We build machine-tending cells for small machine shops and sell them from a catalogue. We need our own small six-axis industrial arm to load lathes and mills and do light assembly, 400 a year.

It must carry 7 kg, tool included, with the load's centre up to 100 mm in front of the tool flange. Reach is 906 mm, from the base's vertical axis to the wrist centre. We need at least 300° of swing round the base, 300°/s on the first three axes and 400°/s on the wrist's three. Repeatability should be within ±0.05 mm.

The arm works among coolant and chips, so it must be sealed to IP67, with no cable or hose running outside between base and forearm. Cells are narrow: no more than 300 mm across anywhere, and no more than 150 mm ahead of the elbow, where it goes through machine doors. Two people must be able to lift it into place, so keep it under 60 kg.

It bolts to our pedestal with four M12 on a 180 mm square. Tools fit ISO 9409-1-31.5-4-M5. Our cabinet holds the six 200 V servo drives, the brake supply and the stop circuit. It connects through one cable with a size 16B heavy-duty plug of 72 contacts. Grippers need four 24 V signal wires and two 4 mm air lines on the forearm.

The works cost should stay below 9,000 euros without the cabinet. A general machine shop will build it. Its boring head reaches only 100 mm diameter, and tooling has to pay for itself within the first year.

**Design reasoning**

**What the load asks of each axis**

The axes stand as follows: J2 is 30 mm ahead of J1, J3 is 440 mm from J2, and the wrist centre is 435 mm along and 35 mm above J3. Reach is 30 + 440 + √(435² + 35²) = 906 mm. The flange lies 83 mm further out, and the load's centre 100 mm beyond that.

The worst static case is the arm stretched level. Link masses are estimates.

- J2: the load gives 7 × 9.81 × 1.059 = 73 N m. Elbow, forearm and wrist add about 85 and the upper arm about 26, so 184 N m.
- J3: load 42, forearm 16, wrist 11, so about 70 N m.
- J4 and J5, wrist bent: 7 × 9.81 × 0.183 = 12.6 N m.
- J1's motor lifts no weight. It only accelerates the arm.

**Getting six drives into 300 mm**

| Question | Chosen | Rejected, and why |
|---|---|---|
| Shoulder support | Fork with a bearing on each side | One-sided: nearly all of J1's peak of 395 N m reaches J2 as tilt, and its reducer allows 313 |
| J2 motor | Inside the arm's barrel, in line | Outside a cheek: 100 + 137 mm on one side, 365 mm overall |
| J3 motor | Below the joint, on a belt | In line: ends 45 + 56 + 118 = 219 mm from the centre; 150 allowed |
| J5 motor | Behind the wrist, on a belt | In line: ends 26 + 25 + 90 = 141 mm out; 75 allowed |
| Links | Sand castings | Billet: the upper arm needs about 49 kg of stock. Pressure die casting: its tools don't pay back at 400 a year |
| Cable route | Hollow stubs opposite the drives | Hollow reducers throughout: dearer, and an in-line motor blocks the bore |

At the shoulder the two bearings stand 153 mm apart, so 395 N m becomes a pair of 2.6 kN forces.

**Motors and reducers**

All reducers are strain-wave units with crossed-roller outputs, chosen for low backlash. Motor torque × ratio × 75% efficiency gives the rated output, capped by the reducer: at J2, 3.18 × 80 × 0.75 = 190.8 N m, taken as 190.

| Axis | Motor, ratio | Needed / rated / peak N m | °/s |
|---|---|---|---|
| J1 | 750 W, 80:1 | – / 143 / 395 | 355 |
| J2 | 1 kW, 80:1 | 184 / 190 / 395 | 355 |
| J3 | 400 W, 80:1 | 70 / 76 / 178 | 355 |
| J4 | 100 W, 50:1 and belt 30:44 | 13 / 17 / 52 | 480 |
| J5 | 100 W, 80:1 | 13 / 19 / 45 | 450 |
| J6 | 100 W, 50:1 | – / 9 / 23 | 705 |

J2's reducer input turns at 355 × 80 / 6 = 4,733 rpm, against 4,800 allowed. Every motor has a brake. J2's holds 3.8 × 80 = 304 N m.

**Castings a small shop can finish**

Links have 1.5° of draft (the base 1°) and 2.5 mm of stock on most machined faces. General walls are 6 to 8 mm, with 5 mm in the saddle over the J3 motor. Both seats of J2, and both of J3, are finished in one set-up of the upper arm.

The J2 support bearing is 139.7 mm across, beyond the boring head. Its seat is milled to 139.8 mm and the ring is set in retaining compound. The J3 and J5 seats are bored with 0.04 mm of play and bonded too.

| Pieces | Material | Process |
|---|---|---|
| Seven links, six covers | A356 | Sand cast, milled, painted; links in T6 |
| Adapters, caps, bearing housing, separate pulleys | 6061-T6 | Turned |
| Stubs, seal sleeves | C45 | Turned, ground, hard-chromed; the shoulder stub is painted outside |
| Input shafts and spacer, end flanges, wrist clamp ring, wrist ring, tool flange | C45 | Turned, blackened |
| Output clamp rings, J1 to J3 | C45 | Laser cut |
| Motor plates, bearing retainer | S235 | Laser cut |
| Cable brackets | DC01 | Laser cut, bent |
| Connector plate, lids | 5052-H32 | Laser cut |
| Stop posts; buffers | 42CrMo4; TPU | Turned |
| Guide tube; loop shelf | Acetal | Turned; laser cut |
| Liners | PET | Laser cut, rolled |
| Gaskets | NBR | Steel-rule die |
| Battery board | FR4 | Etched, assembled |

Motors, reducers, bearings, belts, lip seals, sockets and screws are bought.

**Keeping coolant out**

Each joint has one or two lip seals running on hardened or hard-chromed steel. Covers press a 1 mm gasket to 0.8 mm. Their gaskets run inside the screws, so most screw holes stay on the wet side.

**Carrying the cables through six axes**

The harness keeps to the far side and the belts of J3 and J5 to the near side. A 465 mm loop round the base's pedestal takes J1's swing. The bundle then passes beside the J2 motor, climbs the hollow arm and splits into thin strands at J3. At J4 the strands run 236 mm nearly straight through a tube of 13.5 mm bore, fixed to the forearm, so that the joint mainly twists them. The J6 motor's leads wind round the wrist stub like a clock spring.

The cabinet plug is nearly full: 36 power and 35 signal contacts make 71 of 72.

**Stopping an overrun**

J1, J2 and J3 end on steel posts in polyurethane sleeves. At J2 the post stands 93 mm from the axis, so peak torque presses with 395 / 0.093 = 4.2 kN. The post should yield at about 10 kN, still to be tested. A loaded arm at full speed carries more energy than it can absorb. An arm that breaks through its post can strike someone, so before release the controller must have safety-rated limits on the position and speed of J1 to J3 that stop the arm in time. Whether the cabinet and the encoders can serve such limits has to be settled, and may raise their price. A post that has taken a crash is replaced.

**Assembly and service**

1. The J1 drive enters the base from below, then the turret is lowered on and bolted from above.
2. The upper arm goes between the turret's cheeks. The J2 drive enters through the far cheek, followed by bearing, seal and stub.
3. Elbow, J3 drive, J4 drive, forearm and wrist follow.
4. The harness is threaded, the connector plate fitted and the covers closed.

Belts are reached under covers: J3 and J5 at the side, J4 at the elbow's rear. Motor plates slide in slots to tension them. J1 and J2 have grease plugs amid their output screws. Battery cells are changed through a hatch in the connector plate.

**Check against the brief**

| Target | Verdict |
|---|---|
| 7 kg, centre 100 mm out | Not shown yet: J2 has only 3% in hand, on estimated link masses. The links must be weighed and, if too heavy, lightened, or J2 given a stronger motor |
| Reach 906 mm | Met |
| Swing 300° | Met, 340° |
| Speeds 300 and 400°/s | Met for short moves: at least 355 and 450. Lifting the stretched load at 300°/s asks 184 × 5.24 / 0.75 = 1.3 kW of J2's 1 kW motor, so not continuously; J3, J4 and J5 pass their motors' ratings in the same way. The cells' work cycle must be checked against these ratings |
| ±0.05 mm | To be tested |
| IP67 | To be tested; behind the arm covers' screws only about 2 mm of gasket bears on the rim |
| No outside cables | Met: the harness runs inside from connector plate to forearm |
| 300 mm across | Met, 256 over cap and covers |
| 150 mm ahead of elbow | Met only as drawn: 134 over the cover bosses with J4 at zero, and 149 with the forearm rolled part-way. Corners rounded to 7 mm would then span 158, so the long ones are bevelled: the bevel starts 62 mm out and 41.3 mm up, and 2 × √(62² + 41.3²) = 149. The side covers' screws have low heads on deep seats, to stay inside it. Only 1 mm is left for the castings, which their tolerance can use up, so the bevels must go deeper or be milled, and the corners must be gauged |
| Under 60 kg | Met on the summed estimate of about 54; that is over the 52 kg specified, so the first arm must be weighed, and then lightened or its specified mass raised |
| Pedestal, flange, plug | Met: four 13.5 mm holes on 180 mm, four M5 on 31.5 mm, 71 of 72 contacts |
| Forearm services | Met: four wires to an M12 socket, two unions for 4 mm hose |
| 100 mm boring head | Met; larger seats are milled |
| Tooling payback | Not costed; sand patterns and flat cutting dies serve it, but need quotes |
| 9,000 euros | Not costed; sand casting, mostly stock motors and a single hollow reducer serve it. The parts list must be priced before release |

Two needs are still missed before release, and the model has neither: the safety-rated limits on J1 to J3, and forearm bevels that leave room for the castings' tolerance.

Weak spots that stay open:

- The harness is a wear part. Several bends are tighter than usual, and its lay depends on cut lengths to a millimetre or two. It needs a flex test, and wider bends if it fails.
- The J3 motor clears the cored saddle by only about 2 mm, and by about 1 mm at the ends of its slots, so the core's position must be gauged.
- First castings need X-raying for shrinkage.
- J4 and J6 have no hard stop. An overrun of J4 overtwists its strands, and one of J6 winds up the gripper's lines, so the controller must limit both.
- If J3 overruns with the forearm rolled, the forearm's corner can touch the saddle, so J3's safety-rated limit must act before the buffer.
- The small J5 input bearings must be bought with C3 play.
- The eight screw holes leave under 1 mm of wall in the wrist ring. If the pressed-in seal bulges it, a slimmer seal is needed.

design.py (build123d, millimetres) builds the pieces and their assembly, and ends with product, the parts list, where each made piece names the folder of its shop programs. Its other words: bodies: what moves as one, the first standing still; joins: how the copies of a body hold; joints: a tree, each at 0 in the pose drawn; couples: gears, screws, belts and cables; order: each copy with the way it comes from, and how far; show: about six seconds of the product at work; stands: false if it is held, hung or bolted down; mounted: what a wall, door or bench holds; yearly: how many are made in a year; spec: the ratings, loads, sizes and flows of such a product; drives: what moves each axis; tools: tool points with their payload; harnesses: wires and cables with their ends, holds and runs, cut to length. Part 1 of 4:

FILE: design.py
"""Six-axis industrial arm, 7 kg payload, 906 mm reach. The forearm points to -x; belts lie on the near side (-y), cables on the far side."""

import math
from collections import namedtuple
from functools import cache

from build123d import *


# ---------------------------------------------------------------- axes
SHOULDER_X, SHOULDER_Z, UPPER_ARM, ELBOW_RISE, FOREARM, FLANGE_FACE = -30, 380, 440, 35, 435, 83
POSE = {"J1": 0, "J2": -14, "J3": 14, "J4": 0, "J5": 10, "J6": 0}
TRAVEL = {"J1": (-170, 170), "J2": (-96, 130), "J3": (-195, 65), "J4": (-170, 170), "J5": (-120, 120), "J6": (-360, 360)}
BASE = Location()
ARM = Pos(SHOULDER_X, 0, SHOULDER_Z) * Rot(0, -POSE["J2"], 0)
ELBOW = ARM * Pos(0, 0, UPPER_ARM) * Rot(0, -POSE["J3"], 0)
FORE = ELBOW * Pos(-FOREARM, 0, ELBOW_RISE)
WRIST = FORE * Rot(0, -POSE["J5"], 0)

# ---------------------------------------------------------------- shop sizes
CUT = Mode.SUBTRACT
DRAFT, STOCK, LEAD_IN, SLIP, BOSS_BLEND = 1.5, 2.5, 0.5, 0.04, 4
SLOPE = math.tan(math.radians(DRAFT))
GASKET, SQUEEZED, CORD = 1, 0.8, 1.5
DRILL_POINT = math.tan(math.radians(20)) / 2  # height of a 140 degree point, per diameter
PITCH = {2.5: 0.45, 3: 0.5, 4: 0.7, 5: 0.8, 6: 1, 8: 1.25, 10: 1.5}
CLEAR = {2.5: 2.7, 3: 3.4, 4: 4.5, 5: 5.5, 6: 6.6, 8: 9, 10: 11, 12: 13.5}
HEAD_D = {2.5: 4.5, 3: 5.5, 4: 7, 5: 8.5, 6: 10, 8: 13, 10: 16}
KEY = {2.5: 2, 3: 2.5, 4: 3, 5: 4, 6: 5, 8: 6, 10: 8}
SINK_D = {3: 6.7, 4: 9, 5: 11.2}  # ISO 10642
WASHER, CLAMP_T = (4.3, 9, 0, 0.8), 2  # ISO 7089 M4; steel rings spread the heads of the output screws on the castings
PORT, FINE = 10, 1  # M10 x 1, of the air unions and grease plugs


def polar(r, angle):
    return r * math.cos(math.radians(angle)), r * math.sin(math.radians(angle))


def circle_of(d, count, start=None):
    return [polar(d / 2, (180 / count if start is None else start) + 360 * k / count) for k in range(count)]


def corners(x, y):
    return [(x, y), (-x, y), (-x, -y), (x, -y)]


def above(z=0, x=0, y=0):
    return Plane((x, y, z), (1, 0, 0), (0, 0, 1))


def below(z=0, x=0, y=0):
    return Plane((x, y, z), (1, 0, 0), (0, 0, -1))


def near(out=0, x=0, z=0):
    return Plane((x, -out, z), (1, 0, 0), (0, -1, 0))


def far(out=0, x=0, z=0):
    return Plane((x, out, z), (-1, 0, 0), (0, 1, 0))


def ahead(x=0, y=0, z=0):
    return Plane((x, y, z), (0, -1, 0), (-1, 0, 0))


def behind(x=0, y=0, z=0):
    return Plane((x, y, z), (0, 1, 0), (1, 0, 0))


def moved(on, x=0, y=0, z=0, turn=0):
    return Plane(on.location * Pos(x, y, z) * Rot(0, 0, turn))


def flipped(on, z=0):
    return Plane(on.origin + on.z_dir * z, on.x_dir, -on.z_dir)


# A set of screws: "on" lies on the tapped face and looks toward the heads; "deep" is the thread's depth where it runs through; "fine" is a fine pitch.
Screws = namedtuple("Screws", "on spots size length grip deep norm fine", defaults=(None, "ISO4762", None))
# Plain holes, drilled into the face "on".
Holes = namedtuple("Holes", "on spots d deep")
# A stepped bore: "on" lies at its mouth and looks out; each step is (diameter, depth).
Bore = namedtuple("Bore", "on steps")
# A turned piece: outside and inside as (diameter, from, to) along z, or (diameter, from, to, end diameter) for a cone.
Round = namedtuple("Round", "outside inside")
# A cast cover: its outline as circles, its screws as (x, y, way in which the recess opens), and pads that press the gasket round sunk heads.
Cover = namedtuple("Cover", "outline depth taper edge wall screws size seat pads", defaults=([],))
# A zero mark: an open slot that ends at the origin of "on" and runs out along its x. With the axis at zero, one gauge key drops into the marks of both links.
Mark, MARK_W = namedtuple("Mark", "on length deep", defaults=(4, 6)), 3
# A rolled PET sheet, bonded to the wall, on which the harness glides: outside diameter, thickness, from and to along z, first angle and wrap.
Liner = namedtuple("Liner", "d sheet z0 z1 start wrap")


def tappings(on, spots, size, deep, fine=None):
    return Screws(on, spots, size, 0, 0, deep, fine=fine)


def post_seats(on, spots):
    return [Bore(moved(on, x, y), [(POST_SHANK, POST_SUNK + 0.5)]) for x, y in spots]


def pitch_of(s):
    return s.fine or PITCH[s.size]


def thread_depth(s):
    return s.deep or s.length - s.grip + 2 * pitch_of(s)


def drill_depth(s):
    return thread_depth(s) + 2 * pitch_of(s)


def cover_screws(cover, on, length, which=slice(None), under=0):
    return Screws(on.offset(-under), [s[:2] for s in cover.screws[which]], cover.size, length, cover.seat + SQUEEZED + under)


# ---------------------------------------------------------------- bought drives
# Strain wave units, along z from the output face: output flange, body, bolting flange, input pilot; ring and output screws as (circle, count, size).
Gear = namedtuple("Gear", "out nose hub centre body front flange back pilot end ring output wave shaft tip grams")
GEAR_32 = Gear(80, 3, 20, 26, 113, 45, 138, 54, 90, 57, (125, 12, 6), (55, 8, 10), 78, 19, 35, 3200)
GEAR_32_WIDE = GEAR_32._replace(out=100, body=120, flange=142, ring=(132, 12, 5), grams=3700)  # its crossed rollers have the section 80 x 120 x 16
GEAR_25 = Gear(63, 3, 16, 20, 86, 36, 107, 43, 67, 46, (96, 10, 5), (42, 8, 8), 58, 12, 30, 1500)
GEAR_20_HOLLOW = Gear(70, 12, 22, 30, 90, 12, 90, 30, 70, 40, (83, 12, 3), (58, 8, 4), 48, 30, 48, 1390)
GEAR_20_FLAT = Gear(44, 2, 8.5, 11, 56, 13.5, 70, 18.5, 50.4, 18.5, (63, 8, 3), (27, 6, 4), 48, 8, 8, 350)  # its pilot is a bore
GEAR_14 = Gear(52, 4.5, 9.5, 22, 70, 4.5, 70, 16, 40, 24, (63, 8, 3), (47, 8, 3), 32, 8, 16, 450)
HOLLOW_BORE, WAVE_WEB = 21, 3
# Servo motors, along z from the flange face to the encoder; the shaft points to -z. A shaft for a pulley has a shoulder and a key, the others a flat.
Motor = namedtuple("Motor", "side corner flange pilot circle count screw shaft reach stator brake_d brake encoder_d length plug end_screw grams key", defaults=(None,))
Key = namedtuple("Key", "side length sunk")  # DIN 6885 A, in the sizes that servo motors come with
MOTOR_750 = Motor(80, 51, 8, 70, 90, 4, 5, 19, 35, 72, 64, 103, 48, 125, "Mini-Fit 2x3", 5, 3000)
MOTOR_1000 = MOTOR_750._replace(stator=84, brake=115, length=137, grams=3400)
MOTOR_400 = Motor(60, 39, 6, 50, 70, 4, 4, 14, 26, 66, 54, 98, 44, 118, "Micro-Fit 2x3", 5, 1600, Key(5, 18, 3))
MOTOR_100 = Motor(40, 26.5, 5, 30, 46, 2, 4, 8, 17, 48, 37, 74, 35, 90, "Micro-Fit 2x3", 3, 650, Key(3, 10, 1.8))
MOTOR_WRIST = MOTOR_100._replace(reach=14, stator=56, brake=76, key=None)
HOOD_W, HOOD_H, HOOD_FROM, HOOD_TO = 10, 5.5, 14, 26  # its leads leave a hood on its side, and point to the encoder
SHAFT_SHOULDER, ENCODER_PLUG = 3.5, "DF11 8"
PLUGS = {"Mini-Fit 2x3": (10, 14.2, 9), "Micro-Fit 2x3": (7.3, 10.3, 6), ENCODER_PLUG: (5.4, 10.4, 4.5)}
FLAT = {8: 0.5, 12: 1, 19: 1.5}  # depth of the driving flat, by shaft
# HTD pulleys; "width" is that of the teeth. The motor's pulley guides the belt between two flanges; the belt slips over the open end of the other.
Pulley, PULLEY_FLANGE = namedtuple("Pulley", "teeth pitch width"), 1.5
PULLEY_26, PULLEY_30, PULLEY_44 = Pulley(26, 5, 10), Pulley(30, 3, 7), Pulley(44, 3, 7)
HTD_GROOVE, HTD_FLANK = {5: (2.16, 1.56, 0.48), 3: (1.28, 0.91, 0.3)}, 7  # HTD 5M and 3M: depth, root radius and tip radius; angle of a flank
Belt = namedtuple("Belt", "driven driver length width back")
J3_BELT, J4_BELT, J5_BELT = Belt(PULLEY_26, PULLEY_26, 450, 9, 1.7), Belt(PULLEY_44, PULLEY_30, 207, 6, 1.2), Belt(PULLEY_30, PULLEY_30, 330, 6, 1.2)
BELT_REACH = {PULLEY_26: 24, PULLEY_30: 16}  # from the motor's face to the middle of its belt
# Bore, outside, width.
JU047, B6909, B6806, B3902, B688, B686 = (120.65, 139.7, 12.7), (45, 68, 12), (30, 42, 7), (15, 28, 10), (8, 16, 5), (6, 13, 5)
J1_SEAL, J2_SEAL, J3_SEAL, J4_SEAL, J5_SEAL, J6_SEAL = (210, 226, 6), (113, 130, 8), (86, 100, 8), (80, 95, 8), (56, 66, 4), (52, 58, 4)
J2_FAR_SEAL, J3_FAR_SEAL, J5_FAR_SEAL, SHAFT_SEAL = (125, 140, 7), (55, 70, 8), (30, 40, 4), (19, 30, 7)
NIP = 0.01  # interference of a k5 journal in an inner ring
BOND, MILLED_BOND = 0.04, 0.1  # play for the retaining compound round an outer ring, in a bored seat and in a milled one


def tip_d(p):
    return p.teeth * p.pitch / math.pi - {5: 1.14, 3: 0.76}[p.pitch]


def flange_d(p):
    return round(tip_d(p)) + 5


def toothed(p, z):
    """The flange and the toothed rim of a pulley whose belt runs at z."""
    low = z - p.width / 2
    return [(flange_d(p), low - PULLEY_FLANGE, low), (tip_d(p), low, low + p.width)]


def span(belt):
    free = belt.length - (belt.driven.teeth + belt.driver.teeth) * belt.driven.pitch / 2
    return (free + math.sqrt(free**2 - 2 * (tip_d(belt.driven) - tip_d(belt.driver)) ** 2)) / 4


def ring_screws(g, on, length, grip, deep=None):
    return Screws(on, circle_of(*g.ring[:2]), g.ring[2], length, grip, deep)


def output_screws(g, drive, length, grip, norm="ISO4762"):
    return Screws(flipped(drive), circle_of(*g.output[:2]), g.output[2], length, grip, None, norm)


def grease_port(output):
    """Amid a reducer's output screws; a key reaches the wave generator's screw through it."""
    return tappings(output.on.offset(OUT_WALL), [(0, 0)], PORT, OUT_WALL + 2.5, FINE)


def motor_screws(m, length, deep=None, on=Plane.XY):
    return Screws(on, circle_of(m.circle, m.count, 45), m.screw, length, m.flange, deep)


def sockets(m):
    """The mouths of a motor's power and encoder sockets; those of J2 stand beside the brake, within a finger's reach of the shoulder cover."""
    z, beside = (m.brake - 14, m.brake_d + 1) if m is MOTOR_1000 else (m.stator * 0.6, m.side)
    return [above(z, (beside + PLUGS[m.plug][0]) / 2 + 1, y) for y in (-6.5, PLUGS[m.plug][1] / 2 + 1)]


# ---------------------------------------------------------------- cable brackets
# A bundle is tied along the leg at its neck, or across it on a rung; a ladder takes one thin strand on each face of each rung.
Bracket = namedtuple("Bracket", "sheet width heel leg height rungs spots screw")
NECK_W, NECK_L, NECK_DOWN, TIE_SLOT, RUNG = 9, 5, 5.5, (5, 2.5), 10
BRACKET = Bracket(1.5, 16, 5, 9, 18, 1, [(0, -4), (0, 4)], 6)
LADDER = BRACKET._replace(height=BRACKET.height + 2 * RUNG, rungs=3)
GUIDE, GUIDE_ASIDE = BRACKET._replace(leg=20, height=23, rungs=0), 24  # the guide ladder's two rungs stand out from the side of its leg, the first so far
LONG_BRACKET = Bracket(3, 12, 13, 12, 112, 0, [(0, 0), (-8, 0)], 8)


def tie_slots(b):
    """How far each slot lies under the leg's tip."""
    return [NECK_DOWN + (k + 0.5) * RUNG for k in range(b.rungs)]


def bracket_screws(on, deep=None, b=BRACKET):
    return Screws(on, b.spots, 3, b.screw, b.sheet, deep)


# ---------------------------------------------------------------- base
FOOT, FOOT_H, FOOT_R, FOOT_PITCH, FOOT_SEAT = 208, 24, 14, 180, 22.5
DRUM_D, DRUM_TOP_D, DRUM_H, DRUM_WALL, BASE_DRAFT = 224, 238, 208, 7, 1
BOX_END, BOX_W, BOX_TOP_W, BOX_TOP, BOX_CHAMFER, BOX_WALL, BOX_RIM = 173, 135, 129, 205, 14, 7, 11
BOX_OUTLINE = [(s * y, z) for s in (1, -1) for y, z in [(BOX_W / 2, FOOT_H), (BOX_TOP_W / 2, BOX_TOP - BOX_CHAMFER), (BOX_TOP_W / 2 - BOX_CHAMFER, BOX_TOP)][::s]]
FOOT_SECTION = [(s * (FOOT / 2 + 1), z) for s in (1, -1) for z in (-5.5, FOOT_H + 1.5)[::s]]  # at the parting, with stock
FOOT_HOLES = Holes(below(), corners(FOOT_PITCH / 2, FOOT_PITCH / 2), CLEAR[12], FOOT_H + 2)
FOOT_SEATS = [Bore(above(FOOT_SEAT + 6, x, y), [(70, 6)]) for x, y in circle_of(300, 4)]
FOOT_DOWELS = Holes(below(), [(-95, 0), (95, 0)], 8, 10)
DATUM_Y, DATUM_IN, DATUM_OUT, DATUM_H = 107, 42, 62, 7  # two low pads on the near side, which lie against the cell's locating stops
DATUM_RELIEF = [(side * (DATUM_IN - 6), -FOOT / 2 - 10, 10) for side in (1, -1)]
BOX_BLEND, FOOT_BLEND = 6, 5
FOOT_EARTH = Screws(near(FOOT / 2 + 0.2, 50, 15), [(0, 0)], 6, 8, 0, None, "ISO7380")  # takes the cell's bonding strap
BASE_MARK = Mark(moved(above(DRUM_H), 0, 0.5 - DRUM_TOP_D / 2, turn=-90))
PEDESTAL_D, PEDESTAL_TOP, DRIVE_ROOM, BASE_FLOOR = 158, 185, 146, 20
DRUM_WINDOW, PEDESTAL_WINDOW = (0, 60, 96, 54), (24, 50, 30, 30)  # y, z, wide, high
HAND_WINDOW = (0, 149, 90, 58)  # through it the harness is tied to the turret's bracket
LINER_LAND = 60  # up to here the drum's bore is parallel
DRUM_LINER, PEDESTAL_LINER = Liner(DRUM_D - 2 * DRUM_WALL, 1, 31, 196, 30, 300), Liner(PEDESTAL_D + 2, 1, 25, PEDESTAL_TOP - 1, 33, 300)
SHELF_IN, SHELF_OUT, SHELF_T, SHELF_FROM, SHELF_TO = 64, 102, 4, -128, -22  # it carries the upper leg of the J1 loop
SHELF_SCREWS = Screws(above(PEDESTAL_TOP), [polar(71, a) for a in (-120, -90, -60, -30)], 4, 10, SHELF_T, None, "ISO7380")
J1_DRIVE = below(214)
J1_SEAT = J1_DRIVE.origin.Z - GEAR_32_WIDE.front
BOTTOM_D, BOTTOM_DEEP, LID_T = 170, 7.5, 4
BASE_BOTTOM_BORE = Bore(below(), [(BOTTOM_D + 2, BOTTOM_DEEP)])
BASE_DRIVE_BORE = Bore(below(J1_SEAT - STOCK), [(GEAR_32_WIDE.flange + 1, STOCK), (GEAR_32_WIDE.body, 22)])
BASE_SEAL_BORE = Bore(above(DRUM_H), [J1_SEAL[1:]])
BOTTOM_SCREWS = Screws(below(BOTTOM_DEEP), circle_of(158, 12), 4, 12, LID_T + SQUEEZED, None, "ISO7380")
# A stop is a steel post, pressed into a bore of the casting, in a bonded polyurethane sleeve. Its hole vents the bore, and is tapped for a puller.
# It holds the drive's peak torque and a run-in at set-up speed; at working speed only safety-rated limits in the controller can keep the range, and these are still to be settled. A post that has taken a crash is renewed.
POST_D, POST_SHANK, POST_SUNK, POST_COLLAR, STOP_D, STOP_H = 12, 16, 18, 2.5, 18, 18
STOP_POST = Round([(POST_SHANK + 0.03, -POST_SUNK, 0), (STOP_D, 0, POST_COLLAR), (POST_D - SLIP, POST_COLLAR, STOP_H)], [])
POST_VENT, POST_THREAD = Holes(above(STOP_H), [(0, 0)], 4.2, STOP_H + POST_SUNK + 1), tappings(above(STOP_H), [(0, 0)], 5, 10)
BUFFER = Round([(STOP_D, POST_COLLAR, STOP_H)], [(POST_D, POST_COLLAR, STOP_H)])
BASE_BUFFER = BUFFER._replace(outside=[(24, POST_COLLAR, STOP_H)])
(J1_STOP,), STOP_PAD = post_seats(above(DRUM_H), [(132, 0)]), [(y, DRUM_H - 5.7 + z, 7) for y, z in corners(11, 4)]
BASE_BRACKET = behind(83, -19, 68)

# Motor adapters of J2 and J1, in the reducer's frame
ADAPTER_FACE = GEAR_32.tip + MOTOR_750.reach
ADAPTER = Round([(GEAR_32.flange - 0.4, GEAR_32.back, ADAPTER_FACE)], [(GEAR_32.pilot + 4.2, 54, 55.2), (GEAR_32.pilot, 55.2, 57.2), (24, 57.2, 59.5), (SHAFT_SEAL[1], 59.5, 66.7), (MOTOR_750.pilot, 66.7, ADAPTER_FACE)])
BASE_ADAPTER = ADAPTER._replace(outside=[(GEAR_32_WIDE.flange - 0.4, GEAR_32.back, ADAPTER_FACE)])
ADAPTER_SCREWS = motor_screws(MOTOR_750, 14, on=above(ADAPTER_FACE))
LONG_BRACKET_SCREWS = bracket_screws(moved(above(ADAPTER_FACE), 13, -48, turn=180), b=LONG_BRACKET)  # its leg reaches past the stator into the stub
J1_RING = ring_screws(GEAR_32_WIDE, J1_DRIVE.offset(GEAR_32.front), 40, ADAPTER_FACE - GEAR_32.front, 19)

# Connector plate
PLATE_T = 4
PLATE = behind(BOX_END + SQUEEZED)
PLATE_SCREWS = Screws(behind(BOX_END), [(s * y, z) for s in (1, -1) for y, z in ((45, 30), (60.5, 80), (59, 155), (42, 199))], 4, 12, PLATE_T + SQUEEZED, None, "ISO7380")
# Its nuts and standoffs are blind and its stud is clinched, so no thread leads water in.
NUT_SHANK, NUT_BODY, NUT_THREAD = (5.4, 1.4), (8, 11.2), Holes(Plane.XY, [(0, 0)], 4, 6.8)  # PEM B-M4-2: diameters, and depths from the mouth
STANDOFF_D, STANDOFF_L, STANDOFF_THREAD = 4.2, 18, Holes(Plane.XY, [(0, 0)], 3, 9.5)  # PEM BSO-M3-18
NUT_GRIP = 2 * PLATE_T + SQUEEZED - NUT_SHANK[1]
SOCKET_AT, SOCKET_CUT, SOCKET_FLANGE, SOCKET_BACK = (27, 102), (35, 86, 2), (43, 113, 4), 8  # heavy-duty housing, size 16B
SOCKET_FACE, SOCKET_SCREWS = above(PLATE_T, *SOCKET_AT), Screws(above(NUT_SHANK[1], *SOCKET_AT), corners(16, 51.5), 4, 12, NUT_GRIP)
HATCH_AT, HATCH_CUT, HATCH_LID = (-25, 144), (42, 62, 5), (54, 90, 6)  # the cells are changed through it
HATCH_FACE, HATCH_SCREWS = above(PLATE_T, *HATCH_AT), Screws(above(NUT_SHANK[1], *HATCH_AT), corners(10, 38.5), 4, 12, NUT_GRIP, None, "ISO7380")
NUT_HOLES = Holes(above(PLATE_T), [(s.on.origin.X + x, s.on.origin.Y + y) for s in (SOCKET_SCREWS, HATCH_SCREWS) for x, y in s.spots], NUT_SHANK[0], PLATE_T + 1)
PLATE_UNIONS = tappings(above(PLATE_T), [(17, 176), (37, 176)], PORT, 6.5, FINE)
STUD_HOLE, STUD_L = Holes(above(PLATE_T, -25, 48), [(0, 0)], 4, PLATE_T + 1), 10
EARTH_SEAT, EARTH_GRIP = flipped(STUD_HOLE.on, -PLATE_T), 1.5  # a lock washer and a ring terminal
EARTH_WASHER = (4.3, 8, 0, 0.5)  # DIN 6798 A
BASE_EARTH = Screws(behind(120, -25, 104), [(0, 0)], 4, 8, EARTH_GRIP)
BASE_EARTH_SEAT = Bore(BASE_EARTH.on.offset(STOCK + 1), [(20, STOCK + 1)])
BOARD_W, BOARD_H, BOARD_T = 48, 116, 1.6
BOARD = above(PLATE_T - STANDOFF_L - BOARD_T, HATCH_AT[0], HATCH_AT[1] - 18)
HOLDER_HOLES = (2.64, [(-16, -5.25), (4, -5.25), (-4, 41.2), (16, 41.2)])  # Keystone 2460
BOARD_SCREWS = Screws(flipped(BOARD, BOARD_T), corners(19.5, 53.5), 3, 6, BOARD_T)
STANDOFF_HOLES = Holes(BOARD.offset(BOARD_T + STANDOFF_L), BOARD_SCREWS.spots, STANDOFF_D, PLATE_T + 1)

# ---------------------------------------------------------------- turret
TURRET_Z, SPIGOT_Z, SPIGOT_BORE, HUB_D, HUB_Z, TURRET_WALL = DRUM_H + 1, DRUM_H - 7, 198, 110, 212, 8
SPIGOT_D = 205  # it wears a steel sleeve, on which the lip runs
J1_SLEEVE = Round([(J1_SEAL[0] - 1.5, SPIGOT_Z, SPIGOT_Z + 1.5, J1_SEAL[0]), (J1_SEAL[0], SPIGOT_Z + 1.5, TURRET_Z)], [(SPIGOT_D - 0.1, SPIGOT_Z, TURRET_Z)])
TURRET_MARK = Mark(moved(below(TURRET_Z), 0, 117, turn=90))
CHEEK_IN, CHEEK_R, CHEEK_FACE, CHEEK_STEP, CAP_SEAT, CAP_D = 78, 81, 100, 226, 120, 124
SHOULDER_MARK = Mark(moved(above(SHOULDER_Z + CHEEK_R + 1, SHOULDER_X, CHEEK_IN + 6), turn=-90), 9, 5)
# Sections: z, front x, rear x, x of the widest line, half width, and the fullness of the near front, near rear and far quarters.
TURRET_ROWS = [
    (TURRET_Z - STOCK, -118, 118, 0, 118, 0.55, 0.55, 0.55),
    (222, -116, 116, 0, 117, 0.55, 0.55, 0.55),
    (240, -110, 112, -3, 117, 0.56, 0.57, 0.6),
    (278, -93, 99, -12, 121, 0.62, 0.68, 0.88),
    (305, -90, 84, -18, 124, 0.72, 0.8, 0.95),
    (340, -103, 62, -26, 126, 0.96, 0.93, 0.84),
    (365, -111, 53, -30, 127, 1, 1, 0.8),
    (SHOULDER_Z, SHOULDER_X - 82, SHOULDER_X + 82, SHOULDER_X, 127, 1, 1, 0.8),
]
# Outlines are circles (x, y, radius) joined by tangents; a negative radius is a hollow.
TURRET_GAP = [(-150, 261, 40), (25, -124, -380), (150, 280, 40), (110, 465, 40), (-150, 465, 40)]
STOP_R = 93  # of the stops of J2 and J3, from their axes
STOP_NOTCHES = [[(*polar(STOP_R, a), r) for a, r in notch] for notch in (((-18, 11), (20, 16)), ((231, 11), (215, 13)))]  # where the stops of J2 land
LUG, LUG_HALF = [(-134, 215, 4), (-104, 215, 4), (-104, 228, 4), (-134, 227, 4)], 8
LUG_ROOT, LUG_BLEND = -122, 12
GAUGE_PAD, GAUGE_PAD_SIZE = near(125, 0, 240), (46, 22, 6)
GAUGE_HOLES = tappings(GAUGE_PAD, [(-15, 0), (15, 0)], 5, 8)
J2_NEAR, J2_FAR = near(0, SHOULDER_X, SHOULDER_Z), moved(far(0, SHOULDER_X, SHOULDER_Z), turn=-10)
J2_OUT, OUT_WALL, HEAD_ROOM, FLOOR_LID_D, FLOOR_LID_Z = 104, 9, 73, 96, 245
J1_OUTPUT = output_screws(GEAR_32_WIDE, J1_DRIVE, 25, OUT_WALL + CLAMP_T)
J2_OUTPUT = output_screws(GEAR_32, flipped(J2_NEAR, J2_OUT), 25, OUT_WALL + CLAMP_T)
TURRET_PILOT = Bore(below(HUB_Z), [(GEAR_32_WIDE.out, J1_DRIVE.origin.Z - HUB_Z)])
TURRET_FLOOR_BORE = Bore(above(FLOOR_LID_Z + 12), [(FLOOR_LID_D + 2, 12), (HEAD_ROOM, FLOOR_LID_Z + 12 - J1_DRIVE.origin.Z - OUT_WALL)])
TURRET_CAP_BORE = Bore(J2_NEAR.offset(CAP_SEAT + 8), [(CAP_D + 3, 8), (HEAD_ROOM, CAP_SEAT + 8 - J2_OUT - OUT_WALL)])
TURRET_GEAR_BORE = Bore(flipped(J2_NEAR, CHEEK_IN), [J2_SEAL[1:], (GEAR_32.body + 4, J2_OUT - CHEEK_IN - 2), (GEAR_32.out, J2_OUT - CHEEK_IN)])
STUB_FLANGE, STUB_PILOT = 6, 141
TURRET_STUB_BORE = Bore(J2_FAR.offset(CHEEK_FACE), [(2 * CHEEK_R + 0.3, STUB_FLANGE), (STUB_PILOT, CHEEK_FACE - CHEEK_IN + 1)])
FLOOR_SCREWS = Screws(above(FLOOR_LID_Z), circle_of(85, 4), 3, 10, LID_T + SQUEEZED, None, "ISO7380")
CAP = Round([(CAP_D, 0, 3), (CAP_D, 3, 8, 104)], [(HEAD_ROOM, 0, 5.6)])
CAP_SCREWS = Screws(J2_NEAR.offset(CAP_SEAT), circle_of(81, 4, 60), 3, 10, 4.5)
TURRET_BRACKET = below(HUB_Z, 70)
SHOULDER_LOBE, SHOULDER_LOBE_R, RIM = 100, 52, 10
CHEEK_WINDOW = [(x, y - SHOULDER_LOBE - 12, 22) for x, y in corners(13, 2)]
STUB_SPOTS = [polar(CHEEK_R - 5.5, a) for a in (15, 65, 115, 165, 230, 310)]
SHOULDER_COVER = Cover(
    [(0, 0, CHEEK_R), (0, -SHOULDER_LOBE, SHOULDER_LOBE_R)], 27, 10, 17, 4,
    [(*polar(CHEEK_R - 5.5, a), a) for a in range(-10, 191, 50)] + [(polar(47, a)[0], polar(47, a)[1] - SHOULDER_LOBE, a) for a in (190, 270, 350)], 4, 5, STUB_SPOTS[:4])
SHOULDER_FACE = J2_FAR.offset(CHEEK_FACE)
SHOULDER_SCREWS = [cover_screws(SHOULDER_COVER, SHOULDER_FACE, 20, slice(5), STUB_FLANGE), cover_screws(SHOULDER_COVER, SHOULDER_FACE, 12, slice(5, 8))]
J2_STUB_BORE, J2_BEARING_Y = 114, 54.3
J2_STUB = Round(
    [(JU047[0] + NIP, 54, 67.5), (JU047[0] + NIP, 67.5, 70.5, J2_FAR_SEAL[0]), (J2_FAR_SEAL[0], 70.5, 82), (STUB_PILOT - SLIP, 82, 94), (2 * CHEEK_R, 94, CHEEK_FACE)],
    [(J2_STUB_BORE, 54, 97), (J2_STUB_BORE, 97, CHEEK_FACE, 118)])
STUB_LINER = Liner(J2_STUB_BORE, 0.5, 53.5, 98, -89, 358)
J2_STUB_SCREWS = Screws(SHOULDER_FACE.offset(-STUB_FLANGE), STUB_SPOTS, 4, 12, STUB_FLANGE, None, "ISO10642")
J2_STUB_JACKS = tappings(above(CHEEK_FACE), circle_of(149, 3, 30), 4, STUB_FLANGE + 1.5)  # screws in them push the stub off the cheek
STUB_BRACKET, STUB_EARTH = above(CHEEK_FACE, -18, -66), Screws(above(CHEEK_FACE, 24, -60), [(0, 0)], 4, 8, EARTH_GRIP)

# ---------------------------------------------------------------- upper arm, about J2
BARREL_D, BARREL_HALF, BARREL_ROOM, ARM_WALL = 164, CHEEK_IN - 1, 142, 7
HEAD_SLANT, HEAD_R, LOBE_R, LOBE = 7, 63, 56, span(J3_BELT)
HEAD_IN, HEAD_FLOOR, HEAD_FACE, HEAD_RIM = 73, 81, 95, 9
J3_NEAR, J3_FAR = moved(near(0, 0, UPPER_ARM), turn=HEAD_SLANT), moved(far(0, 0, UPPER_ARM), turn=-HEAD_SLANT)
HEAD = [(0, 0, HEAD_R), (0, -LOBE, LOBE_R)]
HEAD_TAPER = math.degrees(math.asin((HEAD_R - LOBE_R) / LOBE))
# Front and rear run without a step from the barrel to the tips of the cheeks: each is an arc that carries on from the cheek's straight edge.
WAIST_FRONT_R, WAIST_REAR_R, WAIST_FOOT = -300, 700, (8, 0, 68)
LOBE_AT = Vector(0, UPPER_ARM) + polar(LOBE, HEAD_SLANT - 90)
WAIST_FRONT, WAIST_REAR = LOBE_AT + polar(LOBE_R - WAIST_FRONT_R, 180 + HEAD_SLANT + HEAD_TAPER), LOBE_AT + polar(LOBE_R - WAIST_REAR_R, HEAD_SLANT - HEAD_TAPER)
ARM_OUTLINE = [(0, UPPER_ARM, HEAD_R), (WAIST_FRONT.X, WAIST_FRONT.Y, WAIST_FRONT_R), WAIST_FOOT, (WAIST_REAR.X, WAIST_REAR.Y, WAIST_REAR_R)]
WAIST_HALF, WAIST_FRONT_EDGE, WAIST_REAR_EDGE, LOBE_BLEND, BARREL_BLEND = 72, 32, 24, 20, 24
WAIST_SCOOP = [(-118, 40 - LOBE, 30), (-150, -520, 30), (150, -520, 30), (118, 40 - LOBE, 30), (0, -LOBE, -LOBE_R)]  # narrows each side below its cover
# The saddle between the cheeks rises out of the front and the rear, and arches over the J3 motor.
SADDLE_R, SADDLE_WALL, SADDLE_BLEND, CHEEK_EDGE = 44, 5, 22, 6
HEAD_GAP = [(-94, -50 - LOBE, 30), (-8, 2 - LOBE, -SADDLE_R), (8, 2 - LOBE, -SADDLE_R), (94, -50 - LOBE, 30), (94, 70, 30), (-94, 70, 30)]
# Its front is hollowed round the forearm's axis, so that the forearm rolls freely until J3 meets its buffer.
J3_ON_BUFFER, HOLLOW_D, HOLLOW_FROM, HOLLOW_TO = 66.5, 158, 105, 220
SADDLE_HOLLOW = Plane(Pos(0, 0, UPPER_ARM) * Rot(0, -J3_ON_BUFFER, 0) * ahead(0, 0, ELBOW_RISE).location)
ARM_COVER = Cover(HEAD, 26, 7, 14, 4, [(s * x, y, 90 - s * (90 - a)) for s in (1, -1) for x, y, a in [(45, 37.5, 40), (56.5, -43, 0), (53.5, -117, 0), (36.5, -196.5, -45)][::s]], 4, 4)
ARM_COVER_BOSSES = tappings(above(ARM_COVER.depth + 6), [(0, -66), (30, -70)], 4, 5)
ARM_COVER_RELIEF = Bore(below(ARM_COVER.depth - ARM_COVER.wall - 1, 0, -LOBE), [(52, 2)])  # over the motor's pulley
ARM_COVER_SCREWS = [cover_screws(ARM_COVER, side.offset(HEAD_FACE), 12) for side in (J3_NEAR, J3_FAR)]
J2_DRIVE = flipped(near(J2_OUT))
J2_RING = ring_screws(GEAR_32, J2_DRIVE.offset(GEAR_32.front), J1_RING.length, J1_RING.grip, J1_RING.deep)
ARM_DRIVE_BORE = Bore(J2_DRIVE.offset(GEAR_32.front + STOCK), [(GEAR_32.flange + 0.3, STOCK), (GEAR_32.body, 22)])
ARM_BEARING_BORE = Bore(far(BARREL_HALF), [J2_FAR_SEAL[1:], (JU047[1] + MILLED_BOND, BARREL_HALF - J2_BEARING_Y), (GEAR_32.flange + 0.3, 32)])
J2_STOP_SPOTS, J2_STOP_Y, STOP_BOSS_Y = [polar(STOP_R, 90 + a) for a in (-11, 11)], 67, 75.5
STOP_BOSS = [(x, z, 14) for x, z in J2_STOP_SPOTS] + [(x, z - 40, 14) for x, z in J2_STOP_SPOTS[::-1]]  # both stops stand in one boss, which grows out of the barrel
J2_STOPS = post_seats(near(J2_STOP_Y), J2_STOP_SPOTS)
J2_STOP_SEATS = [Bore(near(BARREL_HALF + 1, x, z), [(20, BARREL_HALF + 1 - J2_STOP_Y)]) for x, z in J2_STOP_SPOTS]
BARREL_MARKS = [tappings(Plane((x, -69, z), (0, 1, 0), (x, 0, z)), [(0, 0)], 5, 6) for x, z in (polar(80.5, 180), polar(80.5, 198))]
CHEEK_MARKS = tappings(above(UPPER_ARM + HEAD_R + 0.5, 0, -82), [(-5, 0), (5, 0)], 3, 4)
ARM_J2_MARK = Mark(moved(far(BARREL_HALF, 0, 78.5), turn=90), 20, 4)
ARM_J3_MARK = Mark(moved(behind(HEAD_R + 1, HEAD_IN + 5, UPPER_ARM), turn=180), 8, 8.5)
J3_OUT, J3_PLATE_SEAT, J3_PLATE_T = 45, 87, 4
J3_DRIVE = J3_NEAR.offset(J3_OUT)
J3_MOTOR_TURN = 25  # a flat of the stator faces the saddle's hollow
J3_MOTOR = flipped(moved(J3_NEAR, 0, -LOBE, turn=-90 - J3_MOTOR_TURN), J3_PLATE_SEAT)
J3_MOTOR_WINDOW = [(-21, -20, 13), (21, -20, 13), (39, -9, 7), (39, 9, 7), (21, 20, 13), (-21, 20, 13)]
ARM_GEAR_BORE = Bore(J3_NEAR.offset(HEAD_FACE), [(GEAR_25.flange + 0.6, HEAD_FACE - HEAD_FLOOR), (GEAR_25.body, HEAD_FACE - HEAD_IN + 1)])
ARM_PLATE_BORE = Bore(moved(J3_NEAR, 0, -LOBE, J3_PLATE_SEAT + 4), [(93, 4)])
ARM_STUB_BORE = Bore(J3_FAR.offset(HEAD_FLOOR + 4), [(94, 4), (72, HEAD_FLOOR - HEAD_IN + 5)])
LOBE_BRACKET = far(45, 42, 258)
J3_RING = ring_screws(GEAR_25, J3_DRIVE.offset(GEAR_25.front), 20, 12, 10)
J3_PLATE_SCREWS = Screws(flipped(J3_MOTOR), corners(9, 38), 4, 12, J3_PLATE_T + WASHER[3], 10)
J3_BEARING_Y, J3_STUB_CIRCLE = 49, 82
J3_STUB = Round(
    [(B6909[0] + NIP, J3_BEARING_Y, 61.5), (52, 61.5, 63.5, J3_FAR_SEAL[0]), (J3_FAR_SEAL[0], 63.5, 74), (ARM_STUB_BORE.steps[1][0] - SLIP, 74, HEAD_FLOOR), (92, HEAD_FLOOR, 86)],
    [(42, J3_BEARING_Y, 52, 38), (38, 52, 80), (38, 80, 86, 50)])
J3_STUB_SCREWS = Screws(J3_FAR.offset(HEAD_FLOOR), circle_of(J3_STUB_CIRCLE, 6), 4, 12, 5, 10)
J3_STUB_JACKS = tappings(above(HEAD_FLOOR + J3_STUB_SCREWS.grip), circle_of(J3_STUB_CIRCLE, 3, 0), 4, J3_STUB_SCREWS.grip + 1.5)  # as at the shoulder
RETAINER_D, RETAINER_BORE, RETAINER_T = 66, 25, 1.5
INPUT_CAP = Round([(GEAR_25.flange, 43, 48), (80, 48, 57.2)], [(GEAR_25.pilot + 4.2, 43, 44.2), (GEAR_25.pilot, 44.2, 46.2), (RETAINER_BORE, 46.2, 47.2), (B3902[1], 47.2, 57.2)])
J3_BELT_Z = J3_PLATE_SEAT + BELT_REACH[PULLEY_26] - J3_OUT
INPUT_SHAFT = Round([(GEAR_25.shaft - 0.02, GEAR_25.tip, 47.5), (B3902[0] + NIP, 47.5, 57.2), (18, 57.2, 59.5), *toothed(PULLEY_26, J3_BELT_Z)], [])  # one piece with its pulley
INPUT_SPACER = Round([(18, 44.7, 47.2)], [(GEAR_25.shaft + 0.1, 44.7, 47.2)])
RETAINER_SCREWS = Screws(above(INPUT_CAP.outside[-1][2]), circle_of(56, 4), 3, 6, RETAINER_T, None, "ISO7380")
CAP_PORTS = Screws(RETAINER_SCREWS.on, circle_of(55, 2, 0), 6, 6, 0, 13, "ISO4026")  # grease inlet and outlet of J3, under the arm cover
INPUT_FLAT = (GEAR_25.shaft, GEAR_25.tip, 44)
INPUT_END_SCREW = Screws(below(GEAR_25.tip), [(0, 0)], 4, 10, WAVE_WEB)

# ---------------------------------------------------------------- elbow, about J3
FORE_HALF, FORE_HIGH, FORE_EDGE, FORE_WALL = 62, 53, 7, 6
ELBOW_FRONT, ELBOW_REAR, ELBOW_HUB_D, ELBOW_HALF, BULKHEAD = -104, 60, 116, 71, -55
ELBOW_TOP, ELBOW_CHIN = ELBOW_RISE + FORE_HIGH, ELBOW_RISE - FORE_HIGH
ELBOW_OUTLINE = [(0, 0, 60), (90, -29, 20), (90, ELBOW_TOP - 20, 20), (-140, ELBOW_TOP - 20, 20), (-140, ELBOW_CHIN + 20, 20), (-90, ELBOW_CHIN - 15, -15)]
ELBOW_GEAR_BORE = Bore(near(ELBOW_HALF), [J3_SEAL[1:], (GEAR_25.body + 4, ELBOW_HALF - J3_OUT - 2), (GEAR_25.out, ELBOW_HALF - J3_OUT)])
ELBOW_BEARING_BORE = Bore(far(ELBOW_HALF), [J3_FAR_SEAL[1:], (B6909[1] + BOND, ELBOW_HALF - J3_BEARING_Y), (62, 28)])
J3_WALL = 8
J3_OUTPUT = output_screws(GEAR_25, near(J3_OUT), 20, J3_WALL + CLAMP_T)
ELBOW_HEAD_SEAT = Bore(J3_OUTPUT.on.offset(J3_WALL + 3), [(58, 3)])
(J3_STOP,) = post_seats(near(ELBOW_HALF - 1), [polar(STOP_R, 162)])
J4_DRIVE = behind(-94, 0, ELBOW_RISE)
ELBOW_J4_BORE = Bore(ahead(ELBOW_FRONT, 0, ELBOW_RISE), [J4_SEAL[1:], (GEAR_20_HOLLOW.flange + 2, 10 + GEAR_20_HOLLOW.back), (GEAR_20_HOLLOW.pilot, BULKHEAD - ELBOW_FRONT + 1)])
J4_RING = ring_screws(GEAR_20_HOLLOW, flipped(J4_DRIVE, GEAR_20_HOLLOW.back), 25, 18, 10.5)
J4_MOTOR_WAY, SMALL_PLATE_T, SMALL_PLATE_SPOTS = -84, 5, [(0, -26), (0, 26)]
J4_BELT_Z = 48
J4_MOTOR = moved(J4_DRIVE, *polar(span(J4_BELT), J4_MOTOR_WAY), J4_BELT_Z + BELT_REACH[PULLEY_30], turn=90)
# The reducer's pulley is centred on the hollow shaft and screwed to its end
J4_PULLEY = Round(toothed(PULLEY_44, J4_BELT_Z), [(GEAR_20_HOLLOW.shaft, 43, GEAR_20_HOLLOW.tip), (HOLLOW_BORE, GEAR_20_HOLLOW.tip, 51.5)])
J4_PULLEY_SCREWS = Screws(above(GEAR_20_HOLLOW.tip), circle_of(25.5, 4), 2.5, 8, 3.5)
J4_PLATE_SCREWS = Screws(J4_MOTOR.offset(-SMALL_PLATE_T), SMALL_PLATE_SPOTS, 4, 12, SMALL_PLATE_T + WASHER[3])
ELBOW_BRACKET = moved(behind(22, 0, ELBOW_RISE + 22), turn=-90)
GUIDE_BRACKET = moved(behind(-14, GUIDE_ASIDE + RUNG / 2, ELBOW_RISE + GUIDE.leg + GUIDE.sheet / 2), turn=-90)  # its rungs lie on the J4 axis
ELBOW_FACE = behind(ELBOW_REAR, 0, 18)
ELBOW_COVER = Cover([(x, y, 13) for x, y in corners(49, 57)], 16, 12, 10, 4, [(x, y, 0 if x > 0 else 180) for x, y in corners(57, 50)], 4, 4)
ELBOW_COVER_SCREWS = cover_screws(ELBOW_COVER, ELBOW_FACE, 12)
ELBOW_PAD, ELBOW_PAD_SIZE = above(ELBOW_TOP + 4, -62), (30, 44, 8)
ELBOW_PAD_HOLES = tappings(ELBOW_PAD, [(0, -14), (0, 14)], 4, 7)
HUB_MARK = Mark(moved(far(ELBOW_HALF, ELBOW_HUB_D / 2 - 1), turn=180))
ELBOW_MARK = Mark(moved(ahead(ELBOW_FRONT, FORE_HALF - 1, ELBOW_RISE), turn=180))

# ---------------------------------------------------------------- forearm, about the wrist centre
NOSE_R, FORK_IN, FORK_FLOOR, FORK_FACE, FORK_RIM = 45, 33, 46, 50, 8.5
COVER_END, FORK_END, EXTENSION_END, FORK_OPEN = 228, 236, FOREARM + ELBOW_FRONT - 1.5, 216
FORE_OUTLINE = [(0, 0, NOSE_R), (140, 40 - FORE_HIGH, 40), (400, 40 - FORE_HIGH, 40), (400, FORE_HIGH - 40, 40), (140, FORE_HIGH - 40, 40)]
FORE_BEVEL = [(96.5, 0), (0, 115.5), (-96.5, 0), (0, -115.5)]  # y, z: its sides bevel the long corners, so that the forearm spans 149 at any roll
FORK_GAP = [(-60, -75, 12), (70, -75, 12), (166, 0, -100), (70, 75, 12), (-60, 75, 12)]
J4_OUT = FOREARM + J4_DRIVE.origin.X
J4_OUTPUT = output_screws(GEAR_20_HOLLOW, behind(J4_OUT), 25, 18)
EXTENSION_PILOT = Bore(behind(J4_OUT + 2), [(GEAR_20_HOLLOW.out, 2)])
EXTENSION_SEAT = Bore(J4_OUTPUT.on.offset(J4_OUTPUT.grip + 3), [(68, 3)])
EXTENSION_SPIGOT_D = 76  # it wears a steel sleeve, on which the lip runs
J4_SLEEVE = Round([(J4_SEAL[0], 0, 10.5), (J4_SEAL[0], 10.5, 12, J4_SEAL[0] - 1.5)], [(EXTENSION_SPIGOT_D - 0.1, 0, 12)])
EXTENSION_MARK = Mark(behind(EXTENSION_END, FORE_HALF - 1))
FORK_SPIGOT_D, FORK_SPIGOT_L, FORK_THROAT = 76, 4, 62
EXTENSION_MOUTH = Bore(ahead(FORK_END), [(FORK_SPIGOT_D, 15)])
# The guide tube, in the J4 reducer's frame: it keeps the strands off the fast hollow shaft, and has a bell at each mouth
TUBE = Round([(40, -21, -18), (19.2, -18, 0), (18.5, 0, 62)], [(19, -21, -14, 13.5), (13.5, -14, 56), (13.5, 56, 62, 16)])
TUBE_HOLE = Holes(behind(J4_OUT), [(0, 0)], 19.5, 22)
TUBE_SCREWS = Screws(J4_OUTPUT.on.offset(J4_OUTPUT.grip), circle_of(31, 2), 3, 8, 3)
FORK_SCREWS = Screws(ahead(FORK_END), [(y, z) for y in (-54.5, 54.5) for z in (-30, 0, 30)], 4, 16, FORK_END - COVER_END)
DOWEL_AT, DOWEL_D, DOWEL_L = (0, -46), 4, 10
FORK_DOWEL, EXTENSION_DOWEL = (Holes(side(FORK_END), [DOWEL_AT], DOWEL_D, 6.5) for side in (behind, ahead))
FORE_COVER = Cover(FORE_OUTLINE, FORE_HALF - FORK_FACE - SQUEEZED, DRAFT, FORE_EDGE, 3.5, [(-41, 0, 180)] + [(x, s * z, s * 90) for s in (1, -1) for x, z in [(30, 42.5), (120, 47.5), (212, 48.5)][::s]], 3, 2.5)
FORE_COVER_BOSSES = tappings(above(FORE_COVER.depth + 5), [(73, -21), (73, 21)], 4, 4.5)
FORE_COVER_REBATE = (COVER_END - 5, 38, 8)  # over the heads of the fork's screws: from x, half width, depth
FORE_COVER_RELIEF = Bore(below(FORE_COVER.depth - FORE_COVER.wall - 1, span(J5_BELT)), [(40, 1.5)])  # over the motor's pulley
FORK_FACES = [near(FORK_FACE), moved(far(FORK_FACE), turn=180)]
FORE_COVER_SCREWS = [cover_screws(FORE_COVER, face, 8)._replace(norm="ISO7380") for face in FORK_FACES]  # low heads, inside the bevel

J5_OUT, J5_PLATE_SEAT, HOUSING_SEAT, CLIP_SEAT = 26, 37, 39, 38
J5_DRIVE = moved(near(J5_OUT), turn=22.5)  # the belt passes between the heads of the ring screws
J5_MOTOR = flipped(near(J5_PLATE_SEAT, span(J5_BELT)))
FORK_GEAR_BORE = Bore(near(FORK_FACE), [(GEAR_20_FLAT.flange + 1, FORK_FACE - J5_OUT - GEAR_20_FLAT.front), (GEAR_20_FLAT.body, FORK_FACE - FORK_IN + 1)])
FORK_PLATE_BORE = Bore(near(J5_PLATE_SEAT + 4, span(J5_BELT)), [(78, 4)])
FORK_HOUSING_BORE = Bore(far(FORK_FACE), [(GEAR_20_FLAT.flange + 1, FORK_FACE - HOUSING_SEAT), FORK_GEAR_BORE.steps[1]])
CLIP_X, CLIP_Z = 47, 12
FORK_CLIP_BORE = Bore(far(FORK_FACE, CLIP_X, CLIP_Z), [(34, FORK_FACE - CLIP_SEAT)])
FORK_SCOOPS = [Bore(Plane((x, 0, z), (0, 1, 0), (x, 0, z)), [(84, 44.5)]) for x, z in (polar(90, 59), polar(90, -59))]
FORK_RELIEF = Bore(moved(FORK_SCOOPS[0].on, *polar(40.5, 214)), [(8, 38)])  # the screw on the wrist ring passes, and an overrun ends on the ring
J5_RING = ring_screws(GEAR_20_FLAT, J5_DRIVE.offset(GEAR_20_FLAT.front), 14, 8, 8)
J5_PLATE_SCREWS = Screws(flipped(J5_MOTOR), SMALL_PLATE_SPOTS, 4, 12, SMALL_PLATE_T + WASHER[3], 9)
# The J5 input shaft is one piece with its pulley, and runs between a bearing in the cap and one in the reducer's output
J5_BELT_Z, J5_NOSE_Z, J5_CAP_Z = J5_PLATE_SEAT + BELT_REACH[PULLEY_30] - J5_OUT, GEAR_20_FLAT.tip - B686[2], 15.5
J5_CAP = Round([(22, J5_CAP_Z, 17.5), (GEAR_20_FLAT.pilot - SLIP, 17.5, GEAR_20_FLAT.back), (GEAR_20_FLAT.flange, GEAR_20_FLAT.back, 21.5)], [(B688[1], J5_CAP_Z, 20.5), (13.5, 20.5, 21.5)])
J5_SHAFT = Round([(B686[0] + NIP, J5_NOSE_Z, GEAR_20_FLAT.tip), (B688[0] + NIP, GEAR_20_FLAT.tip, 20.5), (10, 20.5, 22), *toothed(PULLEY_30, J5_BELT_Z)], [])
J5_FLAT = (GEAR_20_FLAT.shaft, GEAR_20_FLAT.tip, J5_CAP_Z)
HOUSING_SEAL_Y, J5_BEARING_Y = 33.3, 38.3
J5_HOUSING = Round(
    [(GEAR_20_FLAT.body - SLIP, HOUSING_SEAL_Y, HOUSING_SEAT), (GEAR_20_FLAT.flange, HOUSING_SEAT, 42), (52, 42, 45.3)],
    [(J5_FAR_SEAL[1], HOUSING_SEAL_Y, 37.3), (37, 37.3, J5_BEARING_Y), (B6806[1] + BOND, J5_BEARING_Y, 45.3)])
J5_HOUSING_SCREWS = Screws(far(HOUSING_SEAT), circle_of(GEAR_20_FLAT.ring[0], 4), 3, 8, 3, 7.5, "ISO7380")
FORK_MARK = Mark(moved(above(NOSE_R + 1, 0, FORK_IN + 4), turn=-90), 7, 3)
FORK_BRACKET = moved(far(NECK_DOWN + RUNG / 2 - LADDER.height, 202, -LADDER.leg - LADDER.sheet / 2), turn=90)  # its outer rungs lie on the J4 axis
CHEEK_BRACKET = moved(far(CLIP_SEAT, CLIP_X, CLIP_Z - 4), turn=90)
CHEEK_BRACKET_SCREWS = bracket_screws(CHEEK_BRACKET, 6.5)
USER_PAD, USER_PAD_SIZE = above(FORE_HIGH + 4, 176), (66, 36, 8)
USER_UNIONS, USER_SOCKET = tappings(USER_PAD, [(-12, -8), (-12, 8)], PORT, 16, FINE), tappings(USER_PAD, [(12, 0)], 12, 16, FINE)
USER_PAD_HOLES = tappings(USER_PAD, corners(26, 11), 3, 6)

# ---------------------------------------------------------------- wrist, about its centre
WRIST_HALF, WRIST_COLLAR, WRIST_FACE, RING_D = 31.5, 49, 52, 80
WRIST_OUTLINE = [(0, 0, NOSE_R), (44, -16, 14), (44, 16, 14)]
MOTOR_ROOM, MOTOR_ROOM_END = 44, 52
GROOVE_W, GROOVE_R, GROOVE_FLOOR, GROOVE_L = 16, 5, 26.5, 36  # the motor's hood and leads slide in it from the mouth to the stub
# Three dowels key the wrist to the reducer's output, and the screws clamp its wall, dry, under a steel ring
J5_WALL, J5_CLAMP_T, J5_CLAMP_D = 3, 2.5, 37
J5_OUTPUT = output_screws(GEAR_20_FLAT, J5_DRIVE, 12, J5_WALL + J5_CLAMP_T, "ISO10642")
J5_DOWELS = Holes(J5_DRIVE, circle_of(29, 3, 0), DOWEL_D, J5_OUTPUT.grip + 1)
J5_CLAMP = Round([(J5_CLAMP_D, J5_WALL, J5_OUTPUT.grip)], [(14, J5_WALL, J5_OUTPUT.grip)])
J5_CLAMP_SEAT = Bore(J5_OUTPUT.on.offset(J5_WALL + 2), [(J5_CLAMP_D + 0.5, 2)])
WRIST_PILOT = Bore(near(WRIST_HALF), [J5_SEAL[1:], (GEAR_20_FLAT.out, WRIST_HALF - J5_OUT)])
# The hollow stub turns with the wrist, and ends in a horn to which the motor's leads are tied
J5_STUB_SEAT, J5_STUB_PILOT, J5_STUB_BORE, HORN_D, HORN_X, HORN_FOOT, HORN_TOP = 29.5, 38, 24, 28, 11.5, 46, 55
WRIST_STUB_BORE = Bore(far(WRIST_HALF), [(55, WRIST_HALF - J5_STUB_SEAT), (J5_STUB_PILOT, 10.5)])
J5_STUB = Round(
    [(J5_STUB_PILOT - SLIP, GROOVE_FLOOR, J5_STUB_SEAT), (54, J5_STUB_SEAT, 32.5), (B6806[0] + NIP, 32.5, 45.5), (HORN_D, 45.5, HORN_TOP)],
    [(J5_STUB_BORE + 6, GROOVE_FLOOR, J5_STUB_SEAT, J5_STUB_BORE), (J5_STUB_BORE, J5_STUB_SEAT, HORN_TOP)])
HORN_EYE = Holes(behind(HORN_D / 2, 0, HORN_FOOT + 2), [(0, 0)], 3, 3)
J5_STUB_SCREWS = Screws(far(J5_STUB_SEAT), circle_of(45, 4), 3, 10, 3, 9, "ISO10642")
WRIST_MOUTH = Bore(ahead(-WRIST_FACE), [(54, 12.5)])
WRIST_MARK = Mark(moved(far(WRIST_HALF, 0, NOSE_R - 0.5), turn=90))
J6_DRIVE = behind(-70.5)
# In the J6 reducer's frame.
MOUTH_Z, RING_Z, J6_MOTOR_Z = -J6_DRIVE.origin.X - WRIST_FACE, 0.5, GEAR_14.tip + MOTOR_WRIST.reach
WRIST_ADAPTER = Round(
    [(GEAR_14.flange - SLIP, GEAR_14.back, MOUTH_Z), (WRIST_MOUTH.steps[0][0] - SLIP, MOUTH_Z, J6_MOTOR_Z)],
    [(GEAR_14.pilot, GEAR_14.back, GEAR_14.end + 0.2), (MOTOR_WRIST.pilot, GEAR_14.end + 0.2, J6_MOTOR_Z)])
WRIST_MOTOR_SCREWS = motor_screws(MOTOR_WRIST, 12, on=above(J6_MOTOR_Z))
WRIST_RING = Round([(RING_D - 3, RING_Z, 2, RING_D), (RING_D, 2, MOUTH_Z - 0.3)], [(J6_SEAL[1], RING_Z, GEAR_14.front), (GEAR_14.flange, GEAR_14.front, MOUTH_Z - 0.3)])
ZERO_SCREW = Screws(Plane((*polar(RING_D / 2, 150), 13.5), (0, 0, 1), polar(1, 150)), [(0, 0)], 3, 4, 0, 7, "ISO7380")
J6_RING = ring_screws(GEAR_14, below(MOUTH_Z), 25, MOUTH_Z - RING_Z)
# ISO 9409-1-31.5-4-M5; its holes are blind
TOOL_Z, TOOL_PILOT_H = -J6_DRIVE.origin.X - FLANGE_FACE, 6.5
TOOL_FLANGE = Round([(39.98, TOOL_Z, TOOL_Z + TOOL_PILOT_H), (56, TOOL_Z + TOOL_PILOT_H, 0), (GEAR_14.centre - SLIP, 0, 2)], [(20, TOOL_Z, TOOL_Z + 6)])
TOOL_THREADS, TOOL_PIN = tappings(below(TOOL_Z), circle_of(31.5, 4), 5, 8), Holes(below(TOOL_Z), [polar(31.5 / 2, -90)], 5, 7.5)
J6_OUTPUT = output_screws(GEAR_14, Plane.XY, 8, 2.8)
FLANGE_DOWEL = Holes(Plane.XY, [(0, -16)], DOWEL_D, 6)  # clocks the flange on the reducer
RING_MARK, FLANGE_MARK = Mark(below(RING_Z, 34), 8, 2.5), Mark(below(TOOL_Z + TOOL_PILOT_H, 27.5), 4, 3)


# ================================================================ features
def turned(profile, on=Plane.XY, mode=Mode.ADD, r=0):
    """Revolves (diameter, z) points about the normal of a plane."""
    face = Face(Wire.make_polygon([(d / 2, 0, z) for d, z in profile]))
    if r:
        face = face.fillet_2d(r, [v for v in face.vertices() if v.X > 0.1])
    revolve(on * face, Axis(on.origin, on.z_dir), mode=mode)


def disc(d, z0, z1, on=Plane.XY, mode=Mode.ADD, r=0):
    turned([(0, z0), (d, z0), (d, z1), (0, z1)], on, mode, r)


def prism(face, z0, z1, on=Plane.XY, mode=Mode.ADD):
    extrude(on.offset(z0) * face, z1 - z0, dir=on.z_dir, mode=mode)


def block(x0, x1, y0, y1, z0, z1, on=Plane.XY, mode=Mode.ADD):
    prism(polygon([(x0, y0), (x1, y0), (x1, y1), (x0, y1)]), z0, z1, on, mode)


def face_off(on):
    split(bisect_by=on, keep=Keep.BOTTOM)


def polygon(points, grow=0):
    wire = Wire.make_polygon(points)
    return Face(wire.offset_2d(grow, Kind.INTERSECTION) if grow else wire)


def tangents(circles, grow=0):
    """Start, middle and end of each circle's arc in an outline, and its radius."""
    cs = [(Vector(x, y), r + grow) for x, y, r in circles]
    out = [math.degrees(math.atan2((q - p).Y, (q - p).X) - math.acos((r - s) / (q - p).length)) for (p, r), (q, s) in zip(cs, cs[1:] + cs[:1])]
    return [(p + polar(r, a), p + polar(r, a + ((b - a) % 360 - 360 * (r < 0)) / 2), p + polar(r, b), r) for (p, r), a, b in zip(cs, out[-1:] + out, out)]


def outline(circles, grow=0):
    arcs = tangents(circles, grow)
    return Face(Wire([e for a, b in zip(arcs, arcs[1:] + arcs[:1]) for e in (Edge.make_three_point_arc(*a[:3]), Edge.make_line(a[2], b[0]))]))


def oblong(w, h, r, x=0, y=0):
    return [(x + u, y + v, r) for u, v in corners(w / 2 - r, h / 2 - r)]


def drafted(circles, half, on=Plane.XZ, grow=0, edge=0):
    """An outline drawn to both sides of the parting with draft, and its edges rounded."""
    with BuildPart() as p:
        extrude(outline(circles, grow), half, taper=DRAFT)
        if edge:
            fillet(p.faces().sort_by(Axis.Z)[-1].edges(), edge)
        mirror(about=Plane.XY)
    return on.location * p.part


def section(z, front, rear, mid, half, near_front, near_rear, far_side):
    """Four quarter curves; a fullness of 0.55 is an ellipse, 1 nearly square."""
    quarters = [(front, -half, near_front), (rear, -half, near_rear), (front, half, far_side), (rear, half, far_side)]
    return Face(Wire([Edge.make_bezier((x, 0, z), (x, k * y, z), (mid + k * (x - mid), y, z), (mid, y, z)) for x, y, k in quarters]))
